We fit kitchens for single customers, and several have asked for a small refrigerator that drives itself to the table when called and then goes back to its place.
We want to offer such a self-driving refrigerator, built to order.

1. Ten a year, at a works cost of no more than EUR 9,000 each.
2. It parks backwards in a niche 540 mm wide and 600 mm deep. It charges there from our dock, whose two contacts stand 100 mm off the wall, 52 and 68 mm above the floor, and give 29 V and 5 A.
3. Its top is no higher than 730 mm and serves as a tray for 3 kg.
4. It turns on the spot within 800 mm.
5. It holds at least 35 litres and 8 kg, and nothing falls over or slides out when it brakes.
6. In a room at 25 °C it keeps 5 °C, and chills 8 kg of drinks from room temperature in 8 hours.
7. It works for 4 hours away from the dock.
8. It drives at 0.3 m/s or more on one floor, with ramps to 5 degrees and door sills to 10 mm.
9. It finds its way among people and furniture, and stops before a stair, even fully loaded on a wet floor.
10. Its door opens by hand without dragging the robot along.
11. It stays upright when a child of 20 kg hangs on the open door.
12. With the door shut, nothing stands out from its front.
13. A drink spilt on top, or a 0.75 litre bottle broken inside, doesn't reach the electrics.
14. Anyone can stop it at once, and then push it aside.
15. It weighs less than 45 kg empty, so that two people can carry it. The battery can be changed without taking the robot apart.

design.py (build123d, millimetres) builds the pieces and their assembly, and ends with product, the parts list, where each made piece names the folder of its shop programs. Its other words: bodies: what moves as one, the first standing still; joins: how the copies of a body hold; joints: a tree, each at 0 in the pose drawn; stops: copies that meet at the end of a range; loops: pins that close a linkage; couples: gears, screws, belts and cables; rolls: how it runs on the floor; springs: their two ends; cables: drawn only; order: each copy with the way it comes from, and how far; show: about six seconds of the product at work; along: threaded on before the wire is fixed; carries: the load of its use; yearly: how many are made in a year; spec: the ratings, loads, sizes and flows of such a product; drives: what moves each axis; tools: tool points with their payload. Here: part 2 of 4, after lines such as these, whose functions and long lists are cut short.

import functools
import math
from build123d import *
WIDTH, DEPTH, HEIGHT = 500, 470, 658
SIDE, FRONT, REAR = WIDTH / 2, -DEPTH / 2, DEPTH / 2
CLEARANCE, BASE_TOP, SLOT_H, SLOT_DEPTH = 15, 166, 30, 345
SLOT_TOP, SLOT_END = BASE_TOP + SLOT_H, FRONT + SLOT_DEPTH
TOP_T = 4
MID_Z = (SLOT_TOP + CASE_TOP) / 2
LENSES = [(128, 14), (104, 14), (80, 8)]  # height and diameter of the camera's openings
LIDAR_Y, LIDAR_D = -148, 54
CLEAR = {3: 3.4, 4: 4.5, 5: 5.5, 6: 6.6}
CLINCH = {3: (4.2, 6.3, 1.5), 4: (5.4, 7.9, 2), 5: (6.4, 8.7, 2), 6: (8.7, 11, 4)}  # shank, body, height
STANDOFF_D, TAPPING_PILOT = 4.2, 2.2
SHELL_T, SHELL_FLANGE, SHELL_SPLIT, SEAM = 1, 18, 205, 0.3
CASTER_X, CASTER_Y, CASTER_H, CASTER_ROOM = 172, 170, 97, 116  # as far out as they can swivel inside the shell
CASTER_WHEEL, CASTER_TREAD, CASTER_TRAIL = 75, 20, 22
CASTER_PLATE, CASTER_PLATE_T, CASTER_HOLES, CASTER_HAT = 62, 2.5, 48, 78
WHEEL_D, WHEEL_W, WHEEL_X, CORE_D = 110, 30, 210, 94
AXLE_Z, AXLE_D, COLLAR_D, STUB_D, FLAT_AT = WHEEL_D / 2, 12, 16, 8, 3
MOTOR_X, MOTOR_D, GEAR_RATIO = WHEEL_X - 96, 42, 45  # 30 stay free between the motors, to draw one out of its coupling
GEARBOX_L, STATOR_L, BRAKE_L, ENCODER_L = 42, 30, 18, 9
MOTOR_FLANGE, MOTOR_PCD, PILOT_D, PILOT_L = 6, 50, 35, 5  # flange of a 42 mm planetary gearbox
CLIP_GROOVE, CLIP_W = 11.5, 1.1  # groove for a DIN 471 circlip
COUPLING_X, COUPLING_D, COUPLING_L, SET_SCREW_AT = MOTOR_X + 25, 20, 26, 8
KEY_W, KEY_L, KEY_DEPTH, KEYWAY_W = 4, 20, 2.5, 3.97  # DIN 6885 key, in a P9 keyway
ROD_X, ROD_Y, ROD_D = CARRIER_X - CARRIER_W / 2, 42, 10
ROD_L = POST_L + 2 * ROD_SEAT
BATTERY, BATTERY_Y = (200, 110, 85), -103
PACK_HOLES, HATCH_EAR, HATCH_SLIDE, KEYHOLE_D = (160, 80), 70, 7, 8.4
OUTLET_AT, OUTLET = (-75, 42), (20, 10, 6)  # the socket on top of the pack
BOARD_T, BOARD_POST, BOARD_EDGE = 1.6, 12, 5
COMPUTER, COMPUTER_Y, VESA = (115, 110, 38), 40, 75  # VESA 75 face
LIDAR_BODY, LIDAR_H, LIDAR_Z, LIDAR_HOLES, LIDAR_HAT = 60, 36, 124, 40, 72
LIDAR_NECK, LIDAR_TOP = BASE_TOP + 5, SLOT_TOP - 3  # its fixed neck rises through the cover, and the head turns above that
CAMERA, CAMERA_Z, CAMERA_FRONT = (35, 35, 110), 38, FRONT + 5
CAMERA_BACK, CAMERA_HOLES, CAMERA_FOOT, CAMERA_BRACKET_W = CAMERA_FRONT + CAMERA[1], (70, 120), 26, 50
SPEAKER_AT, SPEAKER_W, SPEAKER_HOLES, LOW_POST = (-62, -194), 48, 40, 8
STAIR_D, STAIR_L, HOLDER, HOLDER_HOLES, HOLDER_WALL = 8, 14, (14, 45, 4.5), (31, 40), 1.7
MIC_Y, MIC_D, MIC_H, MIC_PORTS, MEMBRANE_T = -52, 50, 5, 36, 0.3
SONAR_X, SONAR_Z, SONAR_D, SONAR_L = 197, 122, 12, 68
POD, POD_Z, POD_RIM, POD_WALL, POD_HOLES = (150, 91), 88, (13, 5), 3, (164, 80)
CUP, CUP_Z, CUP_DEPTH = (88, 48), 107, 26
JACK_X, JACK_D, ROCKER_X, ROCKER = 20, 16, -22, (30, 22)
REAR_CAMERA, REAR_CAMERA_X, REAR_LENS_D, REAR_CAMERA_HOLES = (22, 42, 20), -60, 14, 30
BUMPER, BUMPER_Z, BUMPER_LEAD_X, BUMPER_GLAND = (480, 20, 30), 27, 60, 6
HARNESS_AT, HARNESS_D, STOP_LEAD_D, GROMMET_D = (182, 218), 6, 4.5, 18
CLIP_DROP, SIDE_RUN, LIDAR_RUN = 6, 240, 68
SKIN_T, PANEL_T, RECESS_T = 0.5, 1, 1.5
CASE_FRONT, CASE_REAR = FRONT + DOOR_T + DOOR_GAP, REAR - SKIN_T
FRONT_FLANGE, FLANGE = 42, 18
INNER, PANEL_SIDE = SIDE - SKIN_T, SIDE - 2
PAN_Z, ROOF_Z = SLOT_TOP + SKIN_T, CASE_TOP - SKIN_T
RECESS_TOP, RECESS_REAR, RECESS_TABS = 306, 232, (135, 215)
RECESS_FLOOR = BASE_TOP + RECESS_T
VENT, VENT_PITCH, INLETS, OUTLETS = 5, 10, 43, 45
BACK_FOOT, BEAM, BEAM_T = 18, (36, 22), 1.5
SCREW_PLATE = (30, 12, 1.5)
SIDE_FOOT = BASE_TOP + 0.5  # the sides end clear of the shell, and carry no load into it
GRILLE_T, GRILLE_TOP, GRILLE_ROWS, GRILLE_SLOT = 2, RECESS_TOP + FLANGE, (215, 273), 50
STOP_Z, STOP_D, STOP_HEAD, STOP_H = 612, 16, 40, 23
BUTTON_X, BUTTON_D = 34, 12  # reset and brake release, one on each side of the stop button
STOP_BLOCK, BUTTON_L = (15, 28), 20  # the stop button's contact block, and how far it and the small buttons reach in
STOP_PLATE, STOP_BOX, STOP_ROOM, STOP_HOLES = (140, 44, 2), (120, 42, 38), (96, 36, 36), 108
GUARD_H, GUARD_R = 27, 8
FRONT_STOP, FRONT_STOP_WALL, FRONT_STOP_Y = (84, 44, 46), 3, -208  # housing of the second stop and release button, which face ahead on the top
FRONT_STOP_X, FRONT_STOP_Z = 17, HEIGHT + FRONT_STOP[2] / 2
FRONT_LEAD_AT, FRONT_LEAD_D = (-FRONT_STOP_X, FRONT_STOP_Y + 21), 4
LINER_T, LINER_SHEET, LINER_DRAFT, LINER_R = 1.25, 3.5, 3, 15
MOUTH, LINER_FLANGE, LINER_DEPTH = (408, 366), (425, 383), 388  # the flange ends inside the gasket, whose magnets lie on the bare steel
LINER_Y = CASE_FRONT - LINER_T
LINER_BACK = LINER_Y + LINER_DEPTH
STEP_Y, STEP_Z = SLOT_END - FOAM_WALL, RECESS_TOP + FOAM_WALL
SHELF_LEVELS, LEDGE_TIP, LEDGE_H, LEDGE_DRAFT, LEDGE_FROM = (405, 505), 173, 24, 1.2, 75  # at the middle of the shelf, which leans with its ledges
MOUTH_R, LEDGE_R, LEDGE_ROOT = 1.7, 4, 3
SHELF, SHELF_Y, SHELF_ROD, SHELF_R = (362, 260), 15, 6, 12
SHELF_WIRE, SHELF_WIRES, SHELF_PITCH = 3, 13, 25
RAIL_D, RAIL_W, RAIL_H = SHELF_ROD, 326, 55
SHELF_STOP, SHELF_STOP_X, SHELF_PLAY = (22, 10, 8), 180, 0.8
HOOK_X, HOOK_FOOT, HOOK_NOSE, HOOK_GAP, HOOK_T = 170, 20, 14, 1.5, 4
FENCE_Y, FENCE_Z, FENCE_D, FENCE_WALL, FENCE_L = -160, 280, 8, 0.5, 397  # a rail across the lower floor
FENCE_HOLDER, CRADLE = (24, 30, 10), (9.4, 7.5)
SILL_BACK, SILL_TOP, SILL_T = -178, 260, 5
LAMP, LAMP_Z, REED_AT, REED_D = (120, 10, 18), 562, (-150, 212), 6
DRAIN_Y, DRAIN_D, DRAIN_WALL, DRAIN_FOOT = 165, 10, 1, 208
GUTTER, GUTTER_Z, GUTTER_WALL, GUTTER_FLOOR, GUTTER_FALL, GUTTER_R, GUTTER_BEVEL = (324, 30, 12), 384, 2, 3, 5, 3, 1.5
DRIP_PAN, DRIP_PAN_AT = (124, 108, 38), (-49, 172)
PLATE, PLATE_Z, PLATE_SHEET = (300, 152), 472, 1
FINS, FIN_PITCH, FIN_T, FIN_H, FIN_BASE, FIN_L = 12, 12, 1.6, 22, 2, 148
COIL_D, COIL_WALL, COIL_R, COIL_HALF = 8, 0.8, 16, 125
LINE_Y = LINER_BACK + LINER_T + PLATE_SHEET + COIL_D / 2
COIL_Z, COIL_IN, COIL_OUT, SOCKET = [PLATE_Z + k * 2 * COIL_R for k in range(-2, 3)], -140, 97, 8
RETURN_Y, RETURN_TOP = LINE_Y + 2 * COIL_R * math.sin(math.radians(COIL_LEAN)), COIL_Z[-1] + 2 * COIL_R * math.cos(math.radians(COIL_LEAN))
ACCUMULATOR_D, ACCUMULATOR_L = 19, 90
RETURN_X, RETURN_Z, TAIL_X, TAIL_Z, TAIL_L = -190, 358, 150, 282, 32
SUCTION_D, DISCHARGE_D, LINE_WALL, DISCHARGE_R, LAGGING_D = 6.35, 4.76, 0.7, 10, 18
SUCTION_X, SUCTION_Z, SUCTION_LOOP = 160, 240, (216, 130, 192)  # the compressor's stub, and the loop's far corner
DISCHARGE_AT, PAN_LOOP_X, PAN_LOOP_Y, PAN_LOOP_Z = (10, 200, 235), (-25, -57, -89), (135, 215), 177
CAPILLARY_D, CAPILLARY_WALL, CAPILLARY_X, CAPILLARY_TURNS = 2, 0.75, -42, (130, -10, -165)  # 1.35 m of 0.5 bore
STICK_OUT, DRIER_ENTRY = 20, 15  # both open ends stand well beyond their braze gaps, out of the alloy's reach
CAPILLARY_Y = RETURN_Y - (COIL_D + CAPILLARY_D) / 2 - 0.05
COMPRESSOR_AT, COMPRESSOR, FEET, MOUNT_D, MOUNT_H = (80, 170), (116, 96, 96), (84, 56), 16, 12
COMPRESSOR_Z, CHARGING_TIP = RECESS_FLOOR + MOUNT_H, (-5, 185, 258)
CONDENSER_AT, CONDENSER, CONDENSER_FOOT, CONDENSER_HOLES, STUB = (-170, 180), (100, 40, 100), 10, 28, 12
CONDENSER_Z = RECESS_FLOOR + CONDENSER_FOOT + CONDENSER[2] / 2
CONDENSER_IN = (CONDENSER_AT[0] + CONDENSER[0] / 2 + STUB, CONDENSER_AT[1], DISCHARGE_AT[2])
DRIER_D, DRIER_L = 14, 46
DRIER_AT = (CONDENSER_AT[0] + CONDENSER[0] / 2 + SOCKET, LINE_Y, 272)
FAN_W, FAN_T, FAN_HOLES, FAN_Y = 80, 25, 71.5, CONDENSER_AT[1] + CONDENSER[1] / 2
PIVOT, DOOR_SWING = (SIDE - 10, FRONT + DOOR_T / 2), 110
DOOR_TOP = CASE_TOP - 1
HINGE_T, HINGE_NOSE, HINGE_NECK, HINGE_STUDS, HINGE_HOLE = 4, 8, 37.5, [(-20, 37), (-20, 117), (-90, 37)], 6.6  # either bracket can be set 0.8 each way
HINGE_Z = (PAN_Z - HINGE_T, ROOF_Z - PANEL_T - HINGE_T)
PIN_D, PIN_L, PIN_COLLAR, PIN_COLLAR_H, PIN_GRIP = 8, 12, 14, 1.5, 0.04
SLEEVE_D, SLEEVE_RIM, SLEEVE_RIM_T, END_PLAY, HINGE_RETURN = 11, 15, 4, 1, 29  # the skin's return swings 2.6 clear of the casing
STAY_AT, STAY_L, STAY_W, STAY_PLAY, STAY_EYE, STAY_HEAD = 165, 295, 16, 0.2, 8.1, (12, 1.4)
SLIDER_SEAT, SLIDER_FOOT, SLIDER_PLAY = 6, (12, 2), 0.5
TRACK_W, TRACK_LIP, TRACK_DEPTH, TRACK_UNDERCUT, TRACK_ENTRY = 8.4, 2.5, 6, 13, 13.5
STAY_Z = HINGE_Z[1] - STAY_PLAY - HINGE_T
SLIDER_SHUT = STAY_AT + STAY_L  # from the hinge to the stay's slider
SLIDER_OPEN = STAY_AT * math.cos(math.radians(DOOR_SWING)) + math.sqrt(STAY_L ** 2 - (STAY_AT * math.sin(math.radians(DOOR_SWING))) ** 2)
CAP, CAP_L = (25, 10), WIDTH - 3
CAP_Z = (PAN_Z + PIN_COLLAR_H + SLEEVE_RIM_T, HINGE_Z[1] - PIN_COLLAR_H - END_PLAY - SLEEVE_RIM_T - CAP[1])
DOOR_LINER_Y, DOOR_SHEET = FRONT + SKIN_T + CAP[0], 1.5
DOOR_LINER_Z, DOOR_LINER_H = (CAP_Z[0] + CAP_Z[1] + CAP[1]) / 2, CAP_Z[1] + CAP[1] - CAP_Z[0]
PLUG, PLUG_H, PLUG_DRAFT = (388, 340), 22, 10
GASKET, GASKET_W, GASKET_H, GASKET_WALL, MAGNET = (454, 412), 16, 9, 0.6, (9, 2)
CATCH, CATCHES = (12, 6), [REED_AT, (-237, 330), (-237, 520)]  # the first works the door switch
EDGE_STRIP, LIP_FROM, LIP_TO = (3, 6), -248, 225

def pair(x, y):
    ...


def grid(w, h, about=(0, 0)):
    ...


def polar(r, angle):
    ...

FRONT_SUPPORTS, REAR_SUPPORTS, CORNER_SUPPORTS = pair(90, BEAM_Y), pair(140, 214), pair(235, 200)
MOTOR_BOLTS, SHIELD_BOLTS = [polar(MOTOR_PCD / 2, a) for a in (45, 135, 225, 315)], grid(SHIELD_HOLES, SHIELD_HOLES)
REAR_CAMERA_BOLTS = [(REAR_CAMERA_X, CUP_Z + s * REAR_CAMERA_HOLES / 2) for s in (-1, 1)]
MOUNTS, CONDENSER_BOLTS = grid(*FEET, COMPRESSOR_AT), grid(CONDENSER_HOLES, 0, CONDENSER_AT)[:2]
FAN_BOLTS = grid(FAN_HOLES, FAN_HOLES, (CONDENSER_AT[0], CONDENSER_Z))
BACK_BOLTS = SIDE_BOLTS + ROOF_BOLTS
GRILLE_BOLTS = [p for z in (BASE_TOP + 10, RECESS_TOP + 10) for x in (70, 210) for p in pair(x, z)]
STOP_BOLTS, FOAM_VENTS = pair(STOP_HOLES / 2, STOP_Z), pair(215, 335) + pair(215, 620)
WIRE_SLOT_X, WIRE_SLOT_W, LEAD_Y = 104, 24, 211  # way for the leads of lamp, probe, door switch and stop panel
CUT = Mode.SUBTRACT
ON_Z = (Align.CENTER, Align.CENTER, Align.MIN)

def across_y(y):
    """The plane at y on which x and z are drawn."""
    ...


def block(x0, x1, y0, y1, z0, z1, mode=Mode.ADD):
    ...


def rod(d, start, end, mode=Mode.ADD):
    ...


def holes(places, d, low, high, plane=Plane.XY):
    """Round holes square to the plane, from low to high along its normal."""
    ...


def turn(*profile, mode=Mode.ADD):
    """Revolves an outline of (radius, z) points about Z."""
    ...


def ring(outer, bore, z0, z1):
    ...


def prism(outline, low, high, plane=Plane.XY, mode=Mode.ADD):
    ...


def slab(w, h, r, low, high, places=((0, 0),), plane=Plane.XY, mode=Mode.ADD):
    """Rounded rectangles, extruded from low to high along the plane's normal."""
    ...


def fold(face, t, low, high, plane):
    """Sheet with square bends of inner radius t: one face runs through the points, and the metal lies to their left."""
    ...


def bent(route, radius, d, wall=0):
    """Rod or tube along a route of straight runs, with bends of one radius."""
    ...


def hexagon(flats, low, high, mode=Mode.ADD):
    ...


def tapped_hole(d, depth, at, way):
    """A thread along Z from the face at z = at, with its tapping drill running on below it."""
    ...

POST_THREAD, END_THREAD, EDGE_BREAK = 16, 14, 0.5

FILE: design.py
def make_recess():  # the cooling unit's bay
    t, x, ceiling, rear = RECESS_T, INNER - 2 * RECESS_T, RECESS_TOP - RECESS_T, SIDE - FLANGE - SEAM
    with BuildPart() as bay:
        fold([(RECESS_REAR, RECESS_TOP), (SLOT_END, RECESS_TOP), (SLOT_END, BASE_TOP), (RECESS_REAR, BASE_TOP)], t, -x, x, Plane.YZ)
        block(-INNER, INNER, SLOT_END, SLOT_END + t, BASE_TOP + 2 * t, RECESS_TOP - 2 * t)
        fold([(RECESS_REAR - 10, BASE_TOP), (REAR, BASE_TOP), (REAR, BASE_TOP + FLANGE)], t, -rear, rear, Plane.YZ)  # this upstand is the rear cross member
        holes(GRILLE_BOLTS[:4], TAPPING_PILOT, 0, t, across_y(REAR))
        for z in (BASE_TOP, ceiling):  # tabs for the spot welds to the sides
            fold([(-INNER, z + FLANGE), (-INNER, z), (INNER, z), (INNER, z + FLANGE)], t, -RECESS_TABS[1], -RECESS_TABS[0], Plane.XZ)
        inlets = [((k - INLETS // 2) * VENT_PITCH, BASE_TOP + SLOT_H / 2 + 2) for k in range(INLETS)]
        slab(VENT, SLOT_H - 10, VENT / 2, -t, 0, inlets, across_y(SLOT_END), CUT)
        for places, d in [(REAR_SUPPORTS, CLINCH[6][0]), (MOUNTS, CLEAR[5]), (CONDENSER_BOLTS, CLEAR[4]), ([HARNESS_AT], GROMMET_D)]:
            holes(places, d, BASE_TOP, RECESS_FLOOR)
        holes([(0, DRAIN_Y)], DRAIN_D + 0.6, ceiling, RECESS_TOP)
        holes([(-70, 140)], 20, ceiling, RECESS_TOP)  # the foam is poured here
        slot = 2 * (RECESS_REAR - LINE_Y + 6)
        slab(12, slot, 6, ceiling, RECESS_TOP, [(x, RECESS_REAR) for x in (CAPILLARY_X, TAIL_X)], mode=CUT)
        slab(WIRE_SLOT_W, 2 * (RECESS_REAR - LEAD_Y + 6), 4, ceiling, RECESS_TOP, [(WIRE_SLOT_X, RECESS_REAR)], mode=CUT)
    return bay.part


def make_back_panel():
    t, x, bend = SKIN_T, SIDE - 1.5, RECESS_TOP + 2 * SKIN_T
    with BuildPart() as panel:
        block(-x, x, CASE_REAR, REAR, bend, ROOF_Z)
        fold([(REAR - BACK_FOOT, RECESS_TOP), (REAR, RECESS_TOP), (REAR, bend + 10)], t, FLANGE + 2 - SIDE, SIDE - FLANGE - 2, Plane.YZ)
        holes(BACK_BOLTS + STOP_BOLTS + GRILLE_BOLTS[4:], CLEAR[3], 0, t, across_y(REAR))
        holes(FOAM_VENTS, 3, 0, t, across_y(REAR))
        slab(*STOP_ROOM[:2], 4, 0, t, [(0, STOP_Z)], across_y(REAR), CUT)
    return panel.part


def make_screw_plate():
    """Spot-welded behind a skin, which is too thin to hold a tapping screw's thread."""
    length, w, t = SCREW_PLATE
    with BuildPart() as plate:
        slab(length, w, 2, 0, t)
        holes([(0, 0)], TAPPING_PILOT, 0, t)
    return plate.part


def make_stop_box():
    """Keeps the foam from the buttons' contacts; its rim lies on z = 0, behind the back panel."""
    with BuildPart() as box:
        slab(*STOP_BOX[:2], 6, -STOP_BOX[2], 0)
        slab(*STOP_ROOM[:2], 4, -STOP_ROOM[2], 0, mode=CUT)
        holes(pair(STOP_HOLES / 2, 0), TAPPING_PILOT, -10, 0)
        holes([(0, LEAD_Y - CASE_REAR)], STOP_LEAD_D + 0.5, -STOP_BOX[1], STOP_BOX[1], Plane.XZ)  # the stop lead from below, the front buttons' from above
    return box.part


def make_stop_plate():
    """Its two ears stand out past the stop button, so that furniture doesn't press or break that; a palm goes between them."""
    w, h, t = STOP_PLATE
    with BuildPart() as plate:
        fold([(-w / 2, GUARD_H), (-w / 2, 0), (w / 2, 0), (w / 2, GUARD_H)], t, -h / 2, h / 2, Plane.XZ)
        fillet(plate.edges().filter_by(Axis.X).group_by(Axis.Z)[-1], GUARD_R)
        for places, d in [([(0, 0)], STOP_D + 0.4), (pair(BUTTON_X, 0), BUTTON_D + 0.4), (pair(STOP_HOLES / 2, 0), CLEAR[3])]:
            holes(places, d, 0, t)
    return plate.part


def make_grille():
    """Guards the refrigerant loop. It lies on the recess's upstand and on the back panel's folded edge, and is screwed to both; y is the height over the floor."""
    with BuildPart() as grille:
        slab(WIDTH - 3, GRILLE_TOP - SIDE_FOOT, 2, 0, GRILLE_T, [(0, (GRILLE_TOP + SIDE_FOOT) / 2)])
        vents = [((k - OUTLETS // 2) * VENT_PITCH, z) for k in range(OUTLETS) for z in GRILLE_ROWS]
        slab(VENT, GRILLE_SLOT, VENT / 2, 0, GRILLE_T, vents, mode=CUT)
        holes(GRILLE_BOLTS, CLEAR[3], 0, GRILLE_T)
    return grille.part


def make_serving_top():
    with BuildPart() as top:
        slab(WIDTH, DEPTH, 1.5, 0, TOP_T)
        holes([FRONT_LEAD_AT], FRONT_LEAD_D + 2, 0, TOP_T)
    return top.part


def make_front_stop_housing():
    """Open below, and bonded to the top all round, so that nothing spilt there reaches the lead; its buttons' face is at y = 0."""
    (w, d, h), t = FRONT_STOP, FRONT_STOP_WALL
    with BuildPart() as housing:
        slab(w, d, 6, 0, h, [(0, d / 2)])
        fillet(housing.faces().sort_by(Axis.Z)[-1].edges(), 2)
        slab(w - 2 * t, d - 2 * t, 3, 0, h - t, [(0, d / 2)], mode=CUT)
        for x, bore in ((-FRONT_STOP_X, STOP_D), (FRONT_STOP_X, BUTTON_D)):
            holes([(x, FRONT_STOP_Z - HEIGHT)], bore + 0.4, -t, 0, Plane.XZ)
    return housing.part


# ======== Liner and what it holds

def shelf_ledge(wall, level):
    """The rib that carries one side of the shelf, less a wall all round: top, tip, underside and the ramp at its front."""
    draft, top, middle = math.tan(math.radians(LEDGE_DRAFT)), level - MID_Z, SHELF_Y - LINER_Y
    faces = [((LEDGE_TIP, top, middle), (0, 1, -draft)), ((LEDGE_TIP, top, middle), (-1, 0, -draft)),
             ((LEDGE_TIP, top - LEDGE_H, middle), (-0.5, -1, -2 * draft)), ((LEDGE_TIP, top, LEDGE_FROM), (-1, 0, -0.7))]
    with BuildPart() as ledge:
        block(0, SIDE, top - 100, top + 50, 0, LINER_DEPTH + 20)
        for point, outward in faces:
            split(bisect_by=Plane(point, z_dir=outward).offset(-wall), keep=Keep.BOTTOM)
        fillet([e for e in ledge.edges() if e.center().X < SIDE - 1 and 1 < e.center().Z < LINER_DEPTH], LEDGE_R - wall)
    return ledge.part


def liner_room(grow=0, lead=0):
    """The chilled room, grown by a wall: z runs in from the mouth, and y is up."""
    lean, step_y, step_z = math.tan(math.radians(LINER_DRAFT)), STEP_Z - MID_Z - grow, STEP_Y - LINER_Y + grow
    with BuildPart() as room:
        with BuildSketch(Plane.XY.offset(-lead)):
            Rectangle(*(size + 2 * (grow + lead * lean) for size in MOUTH))
        extrude(amount=LINER_DEPTH + grow + lead, taper=LINER_DRAFT)
        prism([(-MOUTH[1], step_z), (step_y, step_z), (step_y + 200 * lean, step_z + 200), (-MOUTH[1], step_z + 200)], -SIDE, SIDE, Plane.YZ, CUT)
        nose = room.edges().sort_by_distance((0, step_y, step_z))[0]
        fillet(nose, 2 * LINER_R - grow)
        blend = lambda e: abs(e.center().X) < 1 and (e.center() - Vector(0, step_y, step_z)).length < 3 * LINER_R
        fillet([e for e in room.edges() if e.center().Z > 1 and not blend(e)], LINER_R + grow)
        ledges = [shelf_ledge(grow, level) for level in SHELF_LEVELS]
        add(ledges + [ledge.mirror(Plane.YZ) for ledge in ledges], mode=CUT)
        fillet(room.edges(Select.NEW), LEDGE_ROOT + grow)
    return room.part


DRAIN_AT = (0, STEP_Z - MID_Z, DRAIN_Y - LINER_Y)
LAMP_HOLE, LAMP_HOLE_X, LAMP_HOLE_Z = 5, -50, LAMP_Z - 5


def make_liner():
    with BuildPart() as liner:
        Box(*LINER_FLANGE, LINER_T, align=ON_Z)
        add(liner_room(LINER_T))
        fillet(liner.faces().filter_by(Plane.XY).sort_by(Axis.Z)[1].inner_wires()[0].edges(), MOUTH_R)
        add(liner_room(0, 1), mode=CUT)
        rod(DRAIN_D, Vector(DRAIN_AT) - (0, 10, 0), Vector(DRAIN_AT) + (0, 10, 0), CUT)
        holes([(-LAMP_HOLE_X, LAMP_HOLE_Z - MID_Z)], LAMP_HOLE, LINER_DEPTH - 1, LINER_DEPTH + 2)
    return liner.part


def shelf_route():
    x, y = SHELF[0] / 2, SHELF[1] / 2
    return [(0.1, y, 0), (x, y, 0), (x, -y, 0), (-x, -y, 0), (-x, y, 0), (-0.1, y, 0)]


def make_shelf_frame():
    # Its ends are butt-welded, and drawn 0.2 apart
    with BuildPart() as frame:
        bent(shelf_route(), SHELF_R, SHELF_ROD)
    return frame.part


def make_shelf_wire():
    with BuildPart() as wire:
        Cylinder(SHELF_WIRE / 2, SHELF[1] + SHELF_ROD)
    return wire.part


def make_shelf_stop():
    """Two of these on each pair of ledges keep the shelf from sliding when the robot brakes; its front lifts out over them."""
    with BuildPart() as stop:
        slab(*SHELF_STOP[:2], 2, 0, SHELF_STOP[2])
    return stop.part


def make_shelf_hook():
    """Holds the shelf's rear rod down. The bottle rail's post doesn't pass under its nose, so the shelf seats one way round only."""
    under, w = SHELF_ROD + HOOK_GAP, SHELF_STOP[0] / 2
    with BuildPart() as hook:
        prism([(0, 0), (HOOK_FOOT, 0), (HOOK_FOOT, under + HOOK_T), (-HOOK_NOSE, under + HOOK_T), (-HOOK_NOSE, under + 1), (2 - HOOK_NOSE, under), (0, under)], -w, w, Plane.YZ)
    return hook.part


def make_floor_rail():
    """Keeps bottles and cans on the lower floor when the robot brakes, and lifts out for loading and wiping."""
    with BuildPart() as rail:
        ring(FENCE_D, FENCE_D - 2 * FENCE_WALL, -FENCE_L / 2, FENCE_L / 2)
    return rail.part


def make_rail_holder():
    """Its back, at x = 0, lies on the liner's side wall, and the rail's end lies in its cradle, which is open at the top."""
    (w, h, t), (slot, depth) = FENCE_HOLDER, CRADLE
    with BuildPart() as holder:
        slab(w, h, 6, -t, 0, plane=Plane.YZ)
        slab(slot, h, 3, -t, depth - t, [(0, (h - FENCE_D) / 2)], Plane.YZ, CUT)
    return holder.part


def make_sill():
    """Bonded and sealed across the liner's mouth, behind the door's plug: the floor holds a litre behind it. y is the height over the floor."""
    inset = (SILL_BACK - LINER_Y) * math.tan(math.radians(LINER_DRAFT))
    with BuildPart() as sill:
        slab(MOUTH[0] - 2 * inset, MOUTH[1] - 2 * inset, LINER_R, 0, SILL_T, [(0, MID_Z)])
        split(bisect_by=across_y(SILL_TOP), keep=Keep.TOP)
    return sill.part


def rail_route():
    x = RAIL_W / 2
    return [(-x, 0, 0), (-x, 0, RAIL_H), (x, 0, RAIL_H), (x, 0, 0)]


def make_bottle_rail():
    with BuildPart() as rail:
        bent(rail_route(), SHELF_R, RAIL_D)
    return rail.part


GUTTER_Y = LINER_BACK - DRAIN_Y - GUTTER[1] / 2


def make_gutter():
    """Catches the melt water of the fins and of the chilled wall, and reaches 10 past that on each side; the origin is the top of the drain tube."""
    (w, d, h), top = GUTTER, GUTTER[2] - GUTTER_FLOOR
    x = w / 2 - GUTTER_WALL
    with BuildPart() as trough:
        slab(2 * x, d - 2 * GUTTER_WALL, GUTTER_R, 0, top, [(0, GUTTER_Y)])
        prism([(-x, top), (-x, GUTTER_FALL), (-DRAIN_D, 0), (DRAIN_D, 0), (x, GUTTER_FALL), (x, top)], -d, d, Plane.XZ, Mode.INTERSECT)
    with BuildPart() as gutter:
        block(-w / 2, w / 2, GUTTER_Y - d / 2, GUTTER_Y + d / 2, -GUTTER_FLOOR, top)
        add(trough.part, mode=CUT)
        chamfer(gutter.faces().sort_by(Axis.Z)[-1].inner_wires()[0].edges(), GUTTER_BEVEL)  # the rim sheds inward
        holes([(0, 0)], DRAIN_D + 0.1, -GUTTER_FLOOR, 0)
    return gutter.part


def make_drain_tube():
    with BuildPart() as tube:
        ring(DRAIN_D, DRAIN_D - 2 * DRAIN_WALL, 0, GUTTER_Z - DRAIN_FOOT)
    return tube.part


def make_drip_pan():
    """Holds 0.45 litres, which the hot discharge tube warms and dries."""
    with BuildPart() as pan:
        slab(*DRIP_PAN[:2], 6, 0, DRIP_PAN[2])
        slab(DRIP_PAN[0] - 2 * GUTTER_WALL, DRIP_PAN[1] - 2 * GUTTER_WALL, 4, GUTTER_WALL, DRIP_PAN[2], mode=CUT)
    return pan.part


# ======== Refrigerant loop

def make_evaporator_plate():
    with BuildPart() as plate:
        slab(*PLATE, 6, 0, PLATE_SHEET)
    return plate.part


def fin_section():
    """A comb with its back on y = 0."""
    ends = [((k - (FINS - 1) / 2) * FIN_PITCH - FIN_T / 2, (k - (FINS - 1) / 2) * FIN_PITCH + FIN_T / 2) for k in range(FINS)]
    teeth = [p for a, b in ends for p in ((a, -FIN_BASE), (a, -FIN_H), (b, -FIN_H), (b, -FIN_BASE))]
    return [(ends[0][0], 0), *teeth[1:-1], (ends[-1][1], 0)]


def make_cold_fins():
    """Two are bonded to the back wall in front of the evaporator, with four times its surface; they drip into the gutter."""
    with BuildPart() as fins:
        prism(fin_section(), -FIN_L / 2, FIN_L / 2)
    return fins.part


def evaporator_route():
    """Five passes up the plate: fed at the bottom and left at the top, it keeps its liquid when the compressor stops."""
    x = COIL_HALF + COIL_R
    corners = [(COIL_IN, COIL_Z[0])] + [(x * (-1) ** k, z) for k in range(len(COIL_Z) - 1) for z in COIL_Z[k:k + 2]] + [(x, COIL_Z[-1])]
    return [(x, LINE_Y, z) for x, z in corners] + [(x, RETURN_Y, RETURN_TOP), (COIL_OUT, RETURN_Y, RETURN_TOP)]


def make_evaporator_tube():
    with BuildPart() as tube:
        bent(evaporator_route(), COIL_R, COIL_D, COIL_WALL)
    return tube.part


def return_route():
    """From the accumulator, round the evaporator inside the foam, and down into the bay."""
    corners = [(COIL_OUT + 2 * SOCKET - ACCUMULATOR_L, RETURN_TOP), (RETURN_X, RETURN_TOP), (RETURN_X, RETURN_Z), (TAIL_X, RETURN_Z), (TAIL_X, TAIL_Z), (TAIL_X + TAIL_L, TAIL_Z)]
    return [(x, RETURN_Y, z) for x, z in corners]


def make_return_tube():
    with BuildPart() as tube:
        bent(return_route(), COIL_R, COIL_D, COIL_WALL)
    return tube.part


def suction_route(socket=SOCKET):
    """A free loop, so that the compressor can move on its mounts."""
    x, y, z = SUCTION_LOOP
    loop = [(RETURN_Y, TAIL_Z), (y, TAIL_Z), (y, z), (RETURN_Y, z), (RETURN_Y, SUCTION_Z)]
    return [(TAIL_X + TAIL_L - socket, RETURN_Y, TAIL_Z), *[(x, y, z) for y, z in loop], (SUCTION_X - socket, RETURN_Y, SUCTION_Z)]


def make_suction_tube():
    with BuildPart() as tube:
        bent(suction_route(), COIL_R, SUCTION_D, LINE_WALL)
    return tube.part


def discharge_route():
    """A free loop, so that the compressor can move on its mounts; its four lower runs hang in the drip pan."""
    (x, y, z), (a, b, c), (front, rear), low = DISCHARGE_AT, PAN_LOOP_X, PAN_LOOP_Y, PAN_LOOP_Z
    return [(x + SOCKET, y, z), (a, y, z), (a, front, z), (a, front, low), (a, rear, low), (b, rear, low), (b, front, low), (c, front, low),
            (c, front, z), (c, CONDENSER_IN[1], z), (CONDENSER_IN[0] - SOCKET, *CONDENSER_IN[1:])]


def make_discharge_tube():
    with BuildPart() as tube:
        bent(discharge_route(), DISCHARGE_R, DISCHARGE_D, LINE_WALL)
    return tube.part


def capillary_route():
    """From the drier into the foam; soldered along 0.7 m of the return tube, against its flow, as the heat exchanger; then to the evaporator."""
    (joins, leaves, last), low, back = CAPILLARY_TURNS, RETURN_Z - 2 * COIL_R, RETURN_Z + 14
    corners = [(CAPILLARY_X, low), (joins, low), (joins, RETURN_Z), (RETURN_X, RETURN_Z), (RETURN_X, RETURN_TOP), (leaves, RETURN_TOP), (leaves, back), (last, back)]
    return [(DRIER_AT[0] + DRIER_L - DRIER_ENTRY, *DRIER_AT[1:]), (CAPILLARY_X, *DRIER_AT[1:]), *[(x, CAPILLARY_Y, z) for x, z in corners],
            (last, LINE_Y, COIL_Z[0]), (COIL_IN + SOCKET + STICK_OUT, LINE_Y, COIL_Z[0])]


def make_capillary():
    with BuildPart() as tube:
        bent(capillary_route(), COIL_R, CAPILLARY_D, CAPILLARY_WALL)
    return tube.part


REDUCER_RIM, REDUCER_BORE = 2, CAPILLARY_D + 0.2


def reducer_outline():
    r = COIL_D / 2 - COIL_WALL - 0.03
    return [(COIL_D / 2, -REDUCER_RIM), (COIL_D / 2, 0), (r, 0), (r, SOCKET - 0.4), (r - 0.4, SOCKET)]


def make_reducer():
    """Takes the capillary into the evaporator's inlet."""
    bore = REDUCER_BORE / 2
    with BuildPart() as bush:
        turn((bore, -REDUCER_RIM), *reducer_outline(), (bore, SOCKET))
    return bush.part


# ======== Door

def make_door_skin():
    t, bend = SKIN_T, 2 * SKIN_T
    with BuildPart() as skin:
        block(bend - SIDE, SIDE - bend, FRONT, FRONT + t, SLOT_TOP, DOOR_TOP)
        fold([(-SIDE, CASE_FRONT - 1), (-SIDE, FRONT), (0, FRONT)], t, SLOT_TOP, DOOR_TOP, Plane.XY)
        fold([(0, FRONT), (SIDE, FRONT), (SIDE, FRONT + HINGE_RETURN)], t, PAN_Z + END_PLAY, HINGE_Z[1] - END_PLAY, Plane.XY)  # clears both hinges
    return skin.part


CAP_PIVOT = (PIVOT[0], PIVOT[1] - FRONT - SKIN_T - CAP[0] / 2)
TRACK = (CAP_PIVOT[0] - SLIDER_SHUT, CAP_PIVOT[0] - SLIDER_OPEN - (TRACK_W - PIN_D) / 2)  # centres of its round ends


def door_cap():
    Box(CAP_L, *CAP)
    holes([CAP_PIVOT], SLEEVE_D, -CAP[1], CAP[1])


def make_bottom_cap():
    with BuildPart() as cap:
        door_cap()
    return cap.part


def make_top_cap():
    """The stay's slider is captive in its T-slot, whose end stops the open door; it enters and leaves at the other end, where it stands when the door is shut or ajar."""
    top, run, middle = CAP[1] / 2, TRACK[1] - TRACK[0], [(sum(TRACK) / 2, CAP_PIVOT[1])]
    with BuildPart() as cap:
        door_cap()
        slab(run + TRACK_W, TRACK_W, TRACK_W / 2, top - TRACK_LIP, top, middle, mode=CUT)
        slab(run + TRACK_UNDERCUT, TRACK_UNDERCUT, TRACK_UNDERCUT / 2, top - TRACK_DEPTH, top - TRACK_LIP, middle, mode=CUT)
        holes([(TRACK[0], CAP_PIVOT[1])], TRACK_ENTRY, top - TRACK_DEPTH, top)
    return cap.part


def edge_strip(length):
    """Backs a bare edge of the door's skin, where the hand takes it."""
    with BuildPart() as strip:
        Box(length, *EDGE_STRIP)
    return strip.part


def make_lip_strip():
    return edge_strip(LIP_TO - LIP_FROM)


def make_side_strip():
    return edge_strip(DOOR_LINER_H)


def door_plug(grow=0, lead=0):
    """The part of the door that stands into the liner's mouth."""
    lean = math.tan(math.radians(PLUG_DRAFT))
    with BuildPart() as plug:
        with BuildSketch(Plane.XY.offset(-lead)):
            RectangleRounded(*(size + 2 * (grow + lead * lean) for size in PLUG), 20 + grow + lead * lean)
        extrude(amount=PLUG_H + grow + lead, taper=PLUG_DRAFT)
        fillet(plug.faces().sort_by(Axis.Z)[-1].edges(), 6 + grow)
    return plug.part


def make_door_liner():
    with BuildPart() as liner:
        with Locations((0, DOOR_LINER_Z - MID_Z)):
            Box(CAP_L, DOOR_LINER_H, DOOR_SHEET, align=ON_Z)
        add(door_plug(DOOR_SHEET))
        fillet(liner.faces().filter_by(Plane.XY).sort_by(Axis.Z)[1].inner_wires()[0].edges(), MOUTH_R)
        add(door_plug(0, 1), mode=CUT)
    return liner.part


def gasket_section():
    """Foot, bellows and the magnet's chamber: across the strip, and up from the door."""
    w, h, m, t, foot = GASKET_W / 2, GASKET_H, MAGNET[0] / 2 + 0.1, GASKET_WALL, 2.5
    seat = h - t - MAGNET[1] - 0.1
    half = [(w, 0), (w, foot + 2), (m + t, seat - 0.3), (m + t, h)]
    cushion = [(w - t, foot), (w - t, foot + 1.7), (m + t - 0.3, seat - t - 0.2)]
    whole = lambda side: side + [(-x, z) for x, z in side[::-1]]
    return whole(half), [whole(cushion), whole([(m, seat), (m, h - t)])]


def gasket(length):
    """One mitred length along X; +y is the outside of the frame."""
    outline, hollows = gasket_section()
    x, w = length / 2, GASKET_W / 2
    with BuildPart() as strip:
        prism(outline, -x, x, Plane.YZ)
        for hollow in hollows:
            prism(hollow, -x, x, Plane.YZ, CUT)
        for s in (-1, 1):
            prism([(s * x, w), (s * x, -w), (s * (x - 2 * w), -w)], 0, GASKET_H, mode=CUT)
    return strip.part


def make_long_gasket():
    return gasket(GASKET[0])


def make_short_gasket():
    return gasket(GASKET[1])


def hinge_bracket(edge, arm=()):
    """The pin is at the origin, and a foot with three bolts reaches back along the casing, with its right edge at x = edge."""
    tail, inside, leg = HINGE_STUDS[1][1] + 10, CASE_FRONT - PIVOT[1] + 3, HINGE_STUDS[1][0] - 11
    foot = (HINGE_STUDS[2][0] - 10, HINGE_STUDS[2][1] + 12)
    neck = [(edge, 0)] if edge > 0 else [polar(HINGE_NOSE, 45), (edge, inside - 3)]
    with BuildSketch() as plan:
        Polygon(*neck, (edge, tail), (leg, tail), (leg, foot[1]), foot, (foot[0], inside), (edge - HINGE_NECK, inside), (edge - HINGE_NECK, inside - 5), (-HINGE_NOSE, 0), align=None)
        fillet([v for v in plan.vertices() if v.Y > foot[1] - 1 or v.X < foot[0] + 1], 4)
        with Locations((0, 0), *arm):
            Circle(HINGE_NOSE)
        for x, _ in arm:
            Polygon((0, -HINGE_NOSE), (0, inside - 5), (-60, inside - 5), (x, HINGE_NOSE), (x, -HINGE_NOSE), align=None)
    extrude(plan.sketch, amount=HINGE_T)
    holes([(0, 0)], PIN_D, 0, HINGE_T)
    holes(HINGE_STUDS, HINGE_HOLE, 0, HINGE_T)


def make_lower_bracket():
    """Screwed under the cabinet's floor, inside the side's flange; when it is taken off, the door comes down off the upper pin."""
    with BuildPart() as bracket:
        hinge_bracket(SIDE - FLANGE - 1 - PIVOT[0])
    return bracket.part


def make_upper_bracket():
    """Bolted under the roof, with an arm for the stay in front of the casing."""
    with BuildPart() as bracket:
        hinge_bracket(HINGE_NOSE - 0.5, arm=[(-STAY_AT, 0)])
        holes([(-STAY_AT, 0)], STAY_EYE, 0, HINGE_T)
    return bracket.part

def make_stay():
    with BuildPart() as link:
        slab(STAY_L + STAY_W, STAY_W, STAY_W / 2, 0, HINGE_T, [(-STAY_L / 2, 0)])
        holes([(0, 0)], 5, 0, HINGE_T)
        holes([(-STAY_L, 0)], SLIDER_SEAT, 0, HINGE_T)
    return link.part


def stay_pin_outline():
    """The slider: a foot under the track's lips, a neck between them, and a seat in the stay, whose underside is z = 0."""
    foot, seat, under = SLIDER_FOOT[0] / 2, (SLIDER_SEAT + PIN_GRIP) / 2, CAP_Z[1] + CAP[1] - TRACK_LIP - SLIDER_PLAY - STAY_Z
    return [(foot, under - SLIDER_FOOT[1]), (foot, under), (PIN_D / 2, under), (PIN_D / 2, 0), (seat, 0), (seat, HINGE_T - 0.3), (seat - 0.3, HINGE_T)]


def make_stay_pin():
    outline = stay_pin_outline()
    with BuildPart() as pin:
        turn((0, outline[0][1]), *outline, (0, HINGE_T))
    return pin.part


def pin_outline():
    """Seat, collar and journal; it is pressed into the loose bracket up to its collar."""
    seat, collar, journal = (PIN_D + PIN_GRIP) / 2, PIN_COLLAR / 2, PIN_D / 2 - 0.05
    return [(seat - 0.3, -HINGE_T), (seat, 0.3 - HINGE_T), (seat, 0), (collar, 0), (collar, PIN_COLLAR_H), (journal, PIN_COLLAR_H), (journal, PIN_L - 0.8), (journal - 0.8, PIN_L)]


def make_hinge_pin():
    with BuildPart() as pin:
        turn((0, -HINGE_T), *pin_outline(), (0, PIN_L))
    return pin.part


def bush_outline():
    """Its rim lies between cap and bracket, so that it can't walk out."""
    r = SLEEVE_D / 2 + 0.03
    return [(SLEEVE_RIM / 2, -SLEEVE_RIM_T), (SLEEVE_RIM / 2, 0), (r, 0), (r, CAP[1] - EDGE_BREAK), (r - 0.3, CAP[1])]


def make_hinge_bush():
    with BuildPart() as bush:
        turn((PIN_D / 2, -SLEEVE_RIM_T), *bush_outline(), (PIN_D / 2, CAP[1]))
    return bush.part


# ======== Bought parts: catalogue outlines without their teeth, balls and windings

HEADS = {"ISO7380": {3: (5.7, 1.65, 2), 4: (7.6, 2.2, 2.5), 5: (9.5, 2.75, 3), 6: (10.5, 3.3, 4)},
         "ISO4762": {3: (5.5, 3, 2.5), 4: (7, 4, 3), 5: (8.5, 5, 4), 6: (10, 6, 5)}, "ISO10642": {3: (6.72, 1.86, 2)}}
NUTS = {3: (5.5, 4), 5: (8, 4.7), 12: (18, 6), 16: (24, 8)}


@functools.cache
def make_screw(name):
    kind, size = name.split(" M")
    d, length = map(int, size.split("x"))
    head, high, key = HEADS[kind][d]
    r, h, tip = d / 2, head / 2, [(0, -length), (0.38 * d, -length), (d / 2, 0.12 * d - length)]
    with BuildPart() as screw:
        if kind == "ISO10642":
            turn(*tip, (r, -high), (h, 0), (0, 0))
            hexagon(key, -1.3, 0, CUT)
        else:
            crown = [(h, 0.15 * high), (0.85 * h, 0.55 * high), (0.5 * h, high)] if kind == "ISO7380" else [(h, 0.9 * high), (0.9 * h, high)]
            turn(*tip, (r, 0), (h, 0), *crown, (0, high))
            hexagon(key, 0.45 * high, high, CUT)
    return screw.part


def make_tapping_screw():
    with BuildPart() as screw:
        turn((0, -9.5), (0.3, -9.5), (1.45, -7.2), (1.45, 0), (2.75, 0), (2.75, 1.4), (1.8, 2.4), (0, 2.4))
        block(-1.5, 1.5, -0.35, 0.35, 1.1, 2.4, CUT)
        block(-0.35, 0.35, -1.5, 1.5, 1.1, 2.4, CUT)
    return screw.part


def make_stay_screw():
    r, shoulder = PIN_D / 2, HINGE_T + STAY_PLAY
    with BuildPart() as screw:
        turn((0, -shoulder - HINGE_T), (1.9, -shoulder - HINGE_T), (2.5, 0.6 - shoulder - HINGE_T), (2.5, -shoulder), (r, -shoulder), (r, 0),
             (STAY_HEAD[0] / 2, 0), (STAY_HEAD[0] / 2, STAY_HEAD[1]), (0, STAY_HEAD[1]))
        hexagon(3, -1.5, STAY_HEAD[1], CUT)
    return screw.part


def make_set_screw():
    with BuildPart() as screw:
        turn((0, -6), (1.55, -6), (2, -5.5), (2, 0), (0, 0))
        hexagon(2, -2, 0, CUT)
    return screw.part


def make_nut(d):
    with BuildPart() as nut:
        hexagon(NUTS[d][0], 0, NUTS[d][1])
        holes([(0, 0)], d, 0, NUTS[d][1])
    return nut.part


def make_clinch_nut(d):
    shank, body, high = CLINCH[d]
    with BuildPart() as nut:
        turn((d / 2, -0.9), (shank / 2, -0.9), (shank / 2, 0), (body / 2, 0), (body / 2, high), (d / 2, high))
    return nut.part


def make_sleeve(outer, bore, length):
    """Standoffs, washers and bearing rings."""
    with BuildPart() as sleeve:
        ring(outer, bore, 0, length)
    return sleeve.part


def make_pin(d, length):
    """Clinch studs."""
    with BuildPart() as pin:
        turn((0, 0), (d / 2, 0), (d / 2, length - 0.12 * d), (0.38 * d, length), (0, length))
    return pin.part


def make_box(w, d, h, r=0.5):
    with BuildPart() as box:
        slab(w, d, r, 0, h)
    return box.part


def make_catch_magnet():
    with BuildPart() as magnet:
        Cylinder(CATCH[0] / 2, CATCH[1], align=ON_Z)
    return magnet.part


def make_cable_clip():
    """Sticks under the deck; the cable runs along Y."""
    with BuildPart() as clip:
        slab(14, 14, 2, -1.5, 0)
        block(-4, 4, -3, 3, -CLIP_DROP - 4, 0)
        holes([(0, -CLIP_DROP)], 4.5, -3, 3, Plane.XZ)
    return clip.part


def make_guide_rod():
    with BuildPart() as shaft:
        Cylinder(ROD_D / 2 - 0.005, ROD_L, align=ON_Z)
        chamfer(shaft.edges().filter_by(GeomType.CIRCLE), EDGE_BREAK)
        tapped_hole(5, END_THREAD, 0, 1)
        tapped_hole(5, END_THREAD, ROD_L, -1)
    return shaft.part


def make_circlip():
    with BuildPart() as clip:
        ring(15.4, CLIP_GROOVE, 0, 1)
        block(-3.8, 3.8, 6, 8.4, 0, 1)
        block(-0.6, 0.6, 0, 9, 0, 1, CUT)
        holes(pair(2.2, 7), 1.5, 0, 1)
    return clip.part


def make_key():
    with BuildPart() as key:
        slab(KEY_W, KEY_L, KEY_W / 2, -KEY_W, 0, plane=Plane.XZ)
    return key.part


def make_wheel_core():
    w, r = WHEEL_W / 2, CORE_D / 2
    with BuildPart() as core:
        turn((AXLE_D / 2, -w), (14, -w), (15, -4), (r - 5, -4), (r - 4, -w), (r, -w), (r, w), (r - 4, w), (r - 5, 4), (15, 4), (14, w), (AXLE_D / 2, w))
        holes([polar(29, a) for a in range(0, 360, 60)], 16, -4, 4)
        block(-KEY_W / 2, KEY_W / 2, 0, AXLE_D / 2 + 1.8, -w, w, CUT)
    return core.part


def make_tyre():
    with BuildPart() as tyre:
        ring(WHEEL_D, CORE_D, -WHEEL_W / 2, WHEEL_W / 2)
        fillet([e for e in tyre.edges().filter_by(GeomType.CIRCLE) if e.radius > CORE_D / 2 + 1], 4)
    return tyre.part


def make_coupling():
    h = COUPLING_L / 2
    with BuildPart() as coupling:
        ring(COUPLING_D, STUB_D, -h, h)
        for z in (-3, 2.5):  # the floating disc lies between these lines
            turn((COUPLING_D / 2 - 1, z), (COUPLING_D, z), (COUPLING_D, z + 0.5), (COUPLING_D / 2 - 1, z + 0.5), mode=CUT)
        holes([(0, -SET_SCREW_AT), (0, SET_SCREW_AT)], 4, -COUPLING_D, 0, Plane.XZ)
    return coupling.part


STATOR_AT, BRAKE_AT = -GEARBOX_L - STATOR_L, -GEARBOX_L - STATOR_L - BRAKE_L
ENCODER_AT, SHAFT_L = BRAKE_AT - ENCODER_L, 21


def make_gearbox():
    with BuildPart() as case:
        slab(MOTOR_D, MOTOR_D, 3, -MOTOR_FLANGE, 0)
        rod(MOTOR_D, (0, 0, -GEARBOX_L), (0, 0, 0))
        turn((0, 0), (PILOT_D / 2 - 0.015, 0), (PILOT_D / 2 - 0.015, PILOT_L - 1.5), (PILOT_D / 2 - 0.5, PILOT_L - 1), (0, PILOT_L - 1))
        holes(MOTOR_BOLTS, CLEAR[3], -MOTOR_FLANGE, 0)
        holes([(0, 0)], STUB_D + 0.06, -16, PILOT_L)
        holes([(0, 0)], 32, -GEARBOX_L, -16)
    return case.part


def make_gearbox_output():
    with BuildPart() as shaft:
        turn((0, -26), (15.5, -26), (15.5, -16.1), (STUB_D / 2 - 0.01, -16.1), (STUB_D / 2 - 0.01, SHAFT_L), (0, SHAFT_L))
        block(-STUB_D, STUB_D, FLAT_AT, STUB_D, 8, SHAFT_L, CUT)
    return shaft.part


def make_stator():
    with BuildPart() as stator:
        ring(MOTOR_D, 5.06, STATOR_AT, -GEARBOX_L)
        holes([(0, 0)], 24.6, STATOR_AT + 3, -GEARBOX_L - 3)
        block(-7, 7, 19, 25, STATOR_AT + 10, STATOR_AT + 20)  # phase socket
    return stator.part


def make_rotor():
    with BuildPart() as rotor:
        rod(5, (0, 0, ENCODER_AT + 2), (0, 0, -GEARBOX_L + 1))
        rod(9, (0, 0, -GEARBOX_L + 1), (0, 0, -26.5))  # sun wheel
        rod(24, (0, 0, STATOR_AT + 3.1), (0, 0, -GEARBOX_L - 3.1))
        rod(30, (0, 0, STATOR_AT - 5), (0, 0, STATOR_AT - 2))  # brake disc
    return rotor.part


def make_brake():
    with BuildPart() as brake:
        ring(MOTOR_D - 2, 5.6, BRAKE_AT, STATOR_AT)
        holes([(0, 0)], 31, STATOR_AT - 5.2, STATOR_AT)
        block(-4, 4, 18, 24, BRAKE_AT + 4, BRAKE_AT + 11)
    return brake.part


def make_encoder():
    with BuildPart() as encoder:
        rod(MOTOR_D - 6, (0, 0, ENCODER_AT), (0, 0, BRAKE_AT))
        holes([(0, 0)], 5.6, ENCODER_AT + 1.5, BRAKE_AT)
        block(-8, 8, 15, 23, ENCODER_AT + 1, BRAKE_AT - 1)
    return encoder.part


CROWN_Z = CASTER_H - 14


def make_caster_plate():
    with BuildPart() as plate:
        slab(CASTER_PLATE, CASTER_PLATE, 6, CASTER_H - CASTER_PLATE_T, CASTER_H)
        holes(grid(CASTER_HOLES, CASTER_HOLES), CLEAR[5], CASTER_H - CASTER_PLATE_T, CASTER_H)
        turn((0, CASTER_H - 2), (21, CASTER_H - 2), (21, CROWN_Z + 7), (5, CROWN_Z + 7), (5, CROWN_Z - 0.1), (8, CROWN_Z - 0.1), (8, CROWN_Z - 3), (0, CROWN_Z - 3))
    return plate.part


def make_caster_fork():
    r, x = CASTER_WHEEL / 2, CASTER_TREAD / 2 + 1
    with BuildPart() as fork:
        ring(44, 10.1, CROWN_Z, CROWN_Z + 6.95)
        for low in (-x - 2.5, x):
            prism([(-16, CROWN_Z), (16, CROWN_Z), (CASTER_TRAIL + 8, r + 4), (CASTER_TRAIL + 5, r - 7), (CASTER_TRAIL - 6, r - 7)], low, low + 2.5, Plane.YZ)
        rod(8, (-x - 4, CASTER_TRAIL, r), (x + 4, CASTER_TRAIL, r))
    return fork.part


def make_caster_wheel():
    w = CASTER_TREAD / 2
    with BuildPart() as wheel:
        ring(CASTER_WHEEL, 8.06, -w, w)
        fillet([e for e in wheel.edges().filter_by(GeomType.CIRCLE) if e.radius > 10], 5)
        ring(16, 8.06, -w - 0.9, w + 0.9)
    return wheel.part


def make_battery():
    with BuildPart() as pack:
        slab(*BATTERY[:2], 4, 0, BATTERY[2])
        slab(*OUTLET[:2], 1, BATTERY[2], BATTERY[2] + OUTLET[2], [OUTLET_AT])  # keyed socket
        holes(grid(*PACK_HOLES), 4, 0, 8)
    return pack.part


def make_computer():
    w, d, h = COMPUTER
    with BuildPart() as computer:
        slab(w, d, 8, -h, 0)
        holes(grid(VESA, VESA), 4, -8, 0)
        for x in range(-45, 46, 10):  # cooling fins
            block(x - 2, x + 2, 8 - d / 2, d / 2 - 8, -h, 5 - h, CUT)
    return computer.part


def make_lidar_base():
    neck = LIDAR_NECK - LIDAR_Z
    with BuildPart() as base:
        slab(LIDAR_BODY, LIDAR_BODY, 5, 0, LIDAR_H)
        rod(LIDAR_D, (0, 0, LIDAR_H), (0, 0, neck))
        holes(grid(LIDAR_HOLES, LIDAR_HOLES), 3, 0, 8)
        holes([(0, 0)], 12.06, neck - 8, neck)
        holes([(0, 0)], 30.4, neck - 14.1, neck - 7.9)
    return base.part


def make_lidar_head():
    r, neck, top = LIDAR_D / 2, LIDAR_NECK - LIDAR_Z, LIDAR_TOP - LIDAR_Z
    with BuildPart() as head:
        turn((0, neck - 14), (15, neck - 14), (15, neck - 8), (6, neck - 8), (6, neck + 0.5), (r, neck + 0.5), (r, top), (0, top))
        fillet(head.edges().sort_by(Axis.Z)[-1], 3)
        holes(pair(7, top - 12), 9, r - 4, r, Plane.XZ)  # sender and receiver
    return head.part


def make_camera():
    """Stands upright; its front is at y = 0."""
    with BuildPart() as camera:
        slab(*CAMERA[:2], 4, 0, CAMERA[2], [(0, CAMERA[1] / 2)])
        for z, d in LENSES:
            rod(d, (0, -1.5, z - CAMERA_Z), (0, 0, z - CAMERA_Z))
        holes([(0, z - CAMERA_Z) for z in CAMERA_HOLES], 3, 0, 8, across_y(CAMERA[1]))
    return camera.part


def make_rear_camera():
    """Its face is at z = 0, and it looks along +z."""
    with BuildPart() as camera:
        slab(*REAR_CAMERA[:2], 3, -REAR_CAMERA[2], 0)
        rod(REAR_LENS_D, (0, 0, 0), (0, 0, POD_WALL))
        holes([(0, z - CUP_Z) for _, z in REAR_CAMERA_BOLTS], 3, -8, 0)
    return camera.part


def make_safety_edge():
    """A hollow rubber profile with a switch strip in its nose; its foot sticks on z = 0, and the lead leaves by a gland."""
    length, w, h = BUMPER
    with BuildPart() as edge:
        with BuildSketch(Plane.YZ):
            Rectangle(w, h - w / 2, align=(Align.CENTER, Align.MIN))
            with Locations((0, h - w / 2)):
                Circle(w / 2)
            with Locations((0, h / 2 - 1)):
                SlotOverall(h - 10, w - 4, rotation=90, mode=CUT)
        extrude(amount=length / 2, both=True)
        rod(BUMPER_GLAND, (-BUMPER_LEAD_X, 0, -2 * SHELL_T), (-BUMPER_LEAD_X, 0, 0))
    return edge.part


def make_stair_sensor():
    with BuildPart() as sensor:
        turn((0, -STAIR_L), (STAIR_D / 2, -STAIR_L), (STAIR_D / 2, 0), (STAIR_D / 2 + 1, 0), (STAIR_D / 2 + 1, 1), (0, 1))
    return sensor.part


def make_speaker():
    with BuildPart() as speaker:
        slab(SPEAKER_W, SPEAKER_W, 4, 0, BOARD_T)
        turn((0, 0), (21, 0), (21, 4), (13, 12), (13, 22), (0, 22))
        turn((0, 0), (18, 0), (6, 7), (0, 5), mode=CUT)
        holes(grid(SPEAKER_HOLES, SPEAKER_HOLES), 3.2, 0, BOARD_T)
    return speaker.part


def make_microphone():
    with BuildPart() as array:
        Cylinder(MIC_D / 2, MIC_H, align=ON_Z)
        holes([polar(MIC_PORTS / 2, a) for a in range(0, 360, 90)], 2, MIC_H - 1, MIC_H)
    return array.part


def make_membrane():
    with BuildPart() as disc:
        Cylinder(MIC_D / 2, MEMBRANE_T, align=ON_Z)
    return disc.part


def make_sonar():
    with BuildPart() as sonar:
        turn((0, -SONAR_L), (SONAR_D / 2, -SONAR_L), (SONAR_D / 2, 0), (8, 0), (8, 1.2), (7, 2), (0, 2))
    return sonar.part


def make_stop_button():
    r, head, body, back = STOP_D / 2, STOP_HEAD / 2, STOP_BLOCK[0] / 2, -STOP_BLOCK[1]
    with BuildPart() as button:
        turn((0, back), (body, back), (body, -14), (r, -14), (r, 0), (11, 0), (11, 6), (7, 6), (7, 13), (head, 14), (head, 19), (head - 7, STOP_H - 1), (0, STOP_H))
    return button.part


def make_push_button():
    r = BUTTON_D / 2
    with BuildPart() as button:
        turn((0, -BUTTON_L), (r - 1, -BUTTON_L), (r - 1, -12), (r, -12), (r, 0), (r + 1.5, 0), (r + 1.5, 2), (r - 1, 2), (r - 1, 4), (0, 4.5))
    return button.part


def make_charging_socket():
    r = JACK_D / 2
    with BuildPart() as socket:
        turn((0, -20), (r - 2, -20), (r - 2, -14), (r, -14), (r, 0), (r + 1.5, 0), (r + 1.5, 2), (r, 2), (r, 7), (r - 1.5, 7), (r - 1.5, -4), (0, -4))
        for x, y in pair(3, 0):
            rod(2.5, (x, y, -4), (x, y, 4))
    return socket.part


def make_main_switch():
    w, h = ROCKER[0] / 2, ROCKER[1] / 2
    with BuildPart() as switch:
        slab(ROCKER[0], ROCKER[1], 0.5, -20, 0)
        slab(ROCKER[0] + 4, ROCKER[1] + 4, 1.5, 0, 2)
        prism([(3 - w, 2), (w - 3, 2), (w - 3, 6.5), (0, 3.5), (3 - w, 3)], 3 - h, h - 3, Plane.XZ)
        for s in (-1, 1):  # barbs and blades
            prism([(s * w, -POD_WALL), (s * (w + 0.8), -POD_WALL), (s * w, -POD_WALL - 6)], -5, 5, Plane.XZ)
            block(s * 6 - 0.4, s * 6 + 0.4, -3.15, 3.15, -28, -20)
    return switch.part


def make_grommet(panel):
    r, bore = GROMMET_D / 2, (HARNESS_D + STOP_LEAD_D + 0.5) / 2
    with BuildPart() as grommet:
        turn((bore, -1.5), (r + 0.6, -1.5), (r + 1.5, 0), (r, 0), (r, panel), (r + 2, panel), (r + 2, panel + 2), (bore, panel + 2))
    return grommet.part


def stub(tube, start, end):
    """A brazing socket for a tube, open at its end."""
    rod(tube + 1.6, start, end)
    way = (Vector(start) - Vector(end)).normalized()
    rod(tube + 0.1, end, Vector(end) + way * SOCKET, CUT)
    rod(tube - 1.4, start, end, CUT)


def make_compressor():
    (x, y), (w, d, h), z = COMPRESSOR_AT, COMPRESSOR, COMPRESSOR_Z
    with BuildPart() as compressor:
        slab(w, d, 40, z + 4, z + 4 + h, [(x, y)])
        fillet(compressor.faces().filter_by(Plane.XY).edges(), 28)
        slab(w + 4, d + 4, 42, z + 58, z + 62, [(x, y)])  # the shell's weld
        slab(FEET[0] + 20, FEET[1] + 20, 10, z, z + 8, [(x, y)])
        holes(MOUNTS, 5, z, z + 8)
        stub(SUCTION_D, (x + 30, RETURN_Y, SUCTION_Z), (SUCTION_X, RETURN_Y, SUCTION_Z))
        stub(DISCHARGE_D, (x - 40, *DISCHARGE_AT[1:]), DISCHARGE_AT)
        rod(SUCTION_D, (x - 40, *CHARGING_TIP[1:]), CHARGING_TIP)  # the loop is evacuated and charged here, and pinched off, far from the grille
        block(x + w / 2 - 2, x + w / 2 + 4, y - 15, y + 5, z + 36, z + 56)  # terminal
    return compressor.part


CONTROLLER = (COMPRESSOR_AT[0] + COMPRESSOR[0] / 2 + 4, 170, 122, 180, 186, 248)


def make_controller():
    with BuildPart() as unit:
        block(*CONTROLLER)
        fillet(unit.edges().filter_by(Axis.X), 4)
    return unit.part


def make_mount():
    with BuildPart() as mount:
        turn((2.5, 0), (MOUNT_D / 2, 0), (MOUNT_D / 2, MOUNT_H), (2.5, MOUNT_H), (2.5, MOUNT_H + 6), (0, MOUNT_H + 6), (0, 8), (2.5, 8))
    return mount.part


def make_condenser():
    (x, y), (w, d, h), z = CONDENSER_AT, CONDENSER, CONDENSER_Z
    with BuildPart() as coil:
        block(x - w / 2, x + w / 2, y - d / 2, y + d / 2, z - h / 2, z + h / 2)
        for k in range(-7, 8):  # air ways between the fins
            block(x + 4.2 * k - 1.6, x + 4.2 * k + 1.6, y - d / 2, y + d / 2, z - h / 2 + 8, z + h / 2 - 8, CUT)
        block(x - 20, x + 20, y - 12, y + 12, RECESS_FLOOR, z - h / 2)
        holes(CONDENSER_BOLTS, 4, RECESS_FLOOR, RECESS_FLOOR + 9)
        holes(FAN_BOLTS, 4, 0, 8, across_y(FAN_Y))
        stub(DISCHARGE_D, (x + w / 2 - 4, *CONDENSER_IN[1:]), CONDENSER_IN)
        rod(DISCHARGE_D, (x + w / 2, *DRIER_AT[1:]), (DRIER_AT[0] + SOCKET, *DRIER_AT[1:]))
        rod(DISCHARGE_D - 1.4, (x + w / 2 - 4, *DRIER_AT[1:]), (DRIER_AT[0] + SOCKET, *DRIER_AT[1:]), CUT)
    return coil.part


def make_drier():
    r, a, b = DRIER_D / 2, DISCHARGE_D / 2 + 0.05, CAPILLARY_D / 2 + 0.1
    with BuildPart() as drier:
        turn((a, 0), (a + 0.8, 0), (a + 0.8, 6), (r, 11), (r, DRIER_L - 12), (b + 0.8, DRIER_L - 5), (b + 0.8, DRIER_L), (b, DRIER_L),
             (b, DRIER_L - 6), (r - 0.8, DRIER_L - 13), (r - 0.8, 12), (a, 7))
    return drier.part


def make_accumulator():
    r, bore, neck = ACCUMULATOR_D / 2, COIL_D / 2 + 0.05, SOCKET + 7
    outside, inside = [(bore + 0.8, 0), (bore + 0.8, SOCKET), (r, neck)], [(bore, 0), (bore, SOCKET + 0.5), (r - 0.7, neck + 0.5)]
    whole = lambda end: end + [(r, ACCUMULATOR_L - z) for r, z in end[::-1]]
    with BuildPart() as vessel:
        turn(*whole(outside), *whole(inside)[::-1])
    return vessel.part


def make_lagging():
    """Closed-cell foam tape, wound round the suction line from the bay's ceiling to the compressor."""
    with BuildPart() as wrap:
        bent([(TAIL_X, RETURN_Y, RECESS_TOP - RECESS_T), *return_route()[-2:]], COIL_R, LAGGING_D, (LAGGING_D - COIL_D) / 2 - 0.03)
        bent(suction_route(0), COIL_R, LAGGING_D, (LAGGING_D - SUCTION_D) / 2 - 0.03)
    return wrap.part


def make_fan():
    with BuildPart() as fan:
        slab(FAN_W, FAN_W, 4, 0, FAN_T)
        holes([(0, 0)], FAN_W - 4, 0, FAN_T)
        holes(grid(FAN_HOLES, FAN_HOLES), CLEAR[4], 0, FAN_T)
        rod(32, (0, 0, 0), (0, 0, FAN_T - 2))
        block(-FAN_W / 2 + 1, FAN_W / 2 - 1, -2, 2, 0, 2)
        block(-2, 2, -FAN_W / 2 + 1, FAN_W / 2 - 1, 0, 2)
        for k in range(7):
            add(Rot(0, 0, k * 360 / 7) * Pos(25, 0, 13) * Rot(40, 0, 0) * Solid.make_box(22, 20, 1, Plane((-11, -10, -0.5))))
    return fan.part
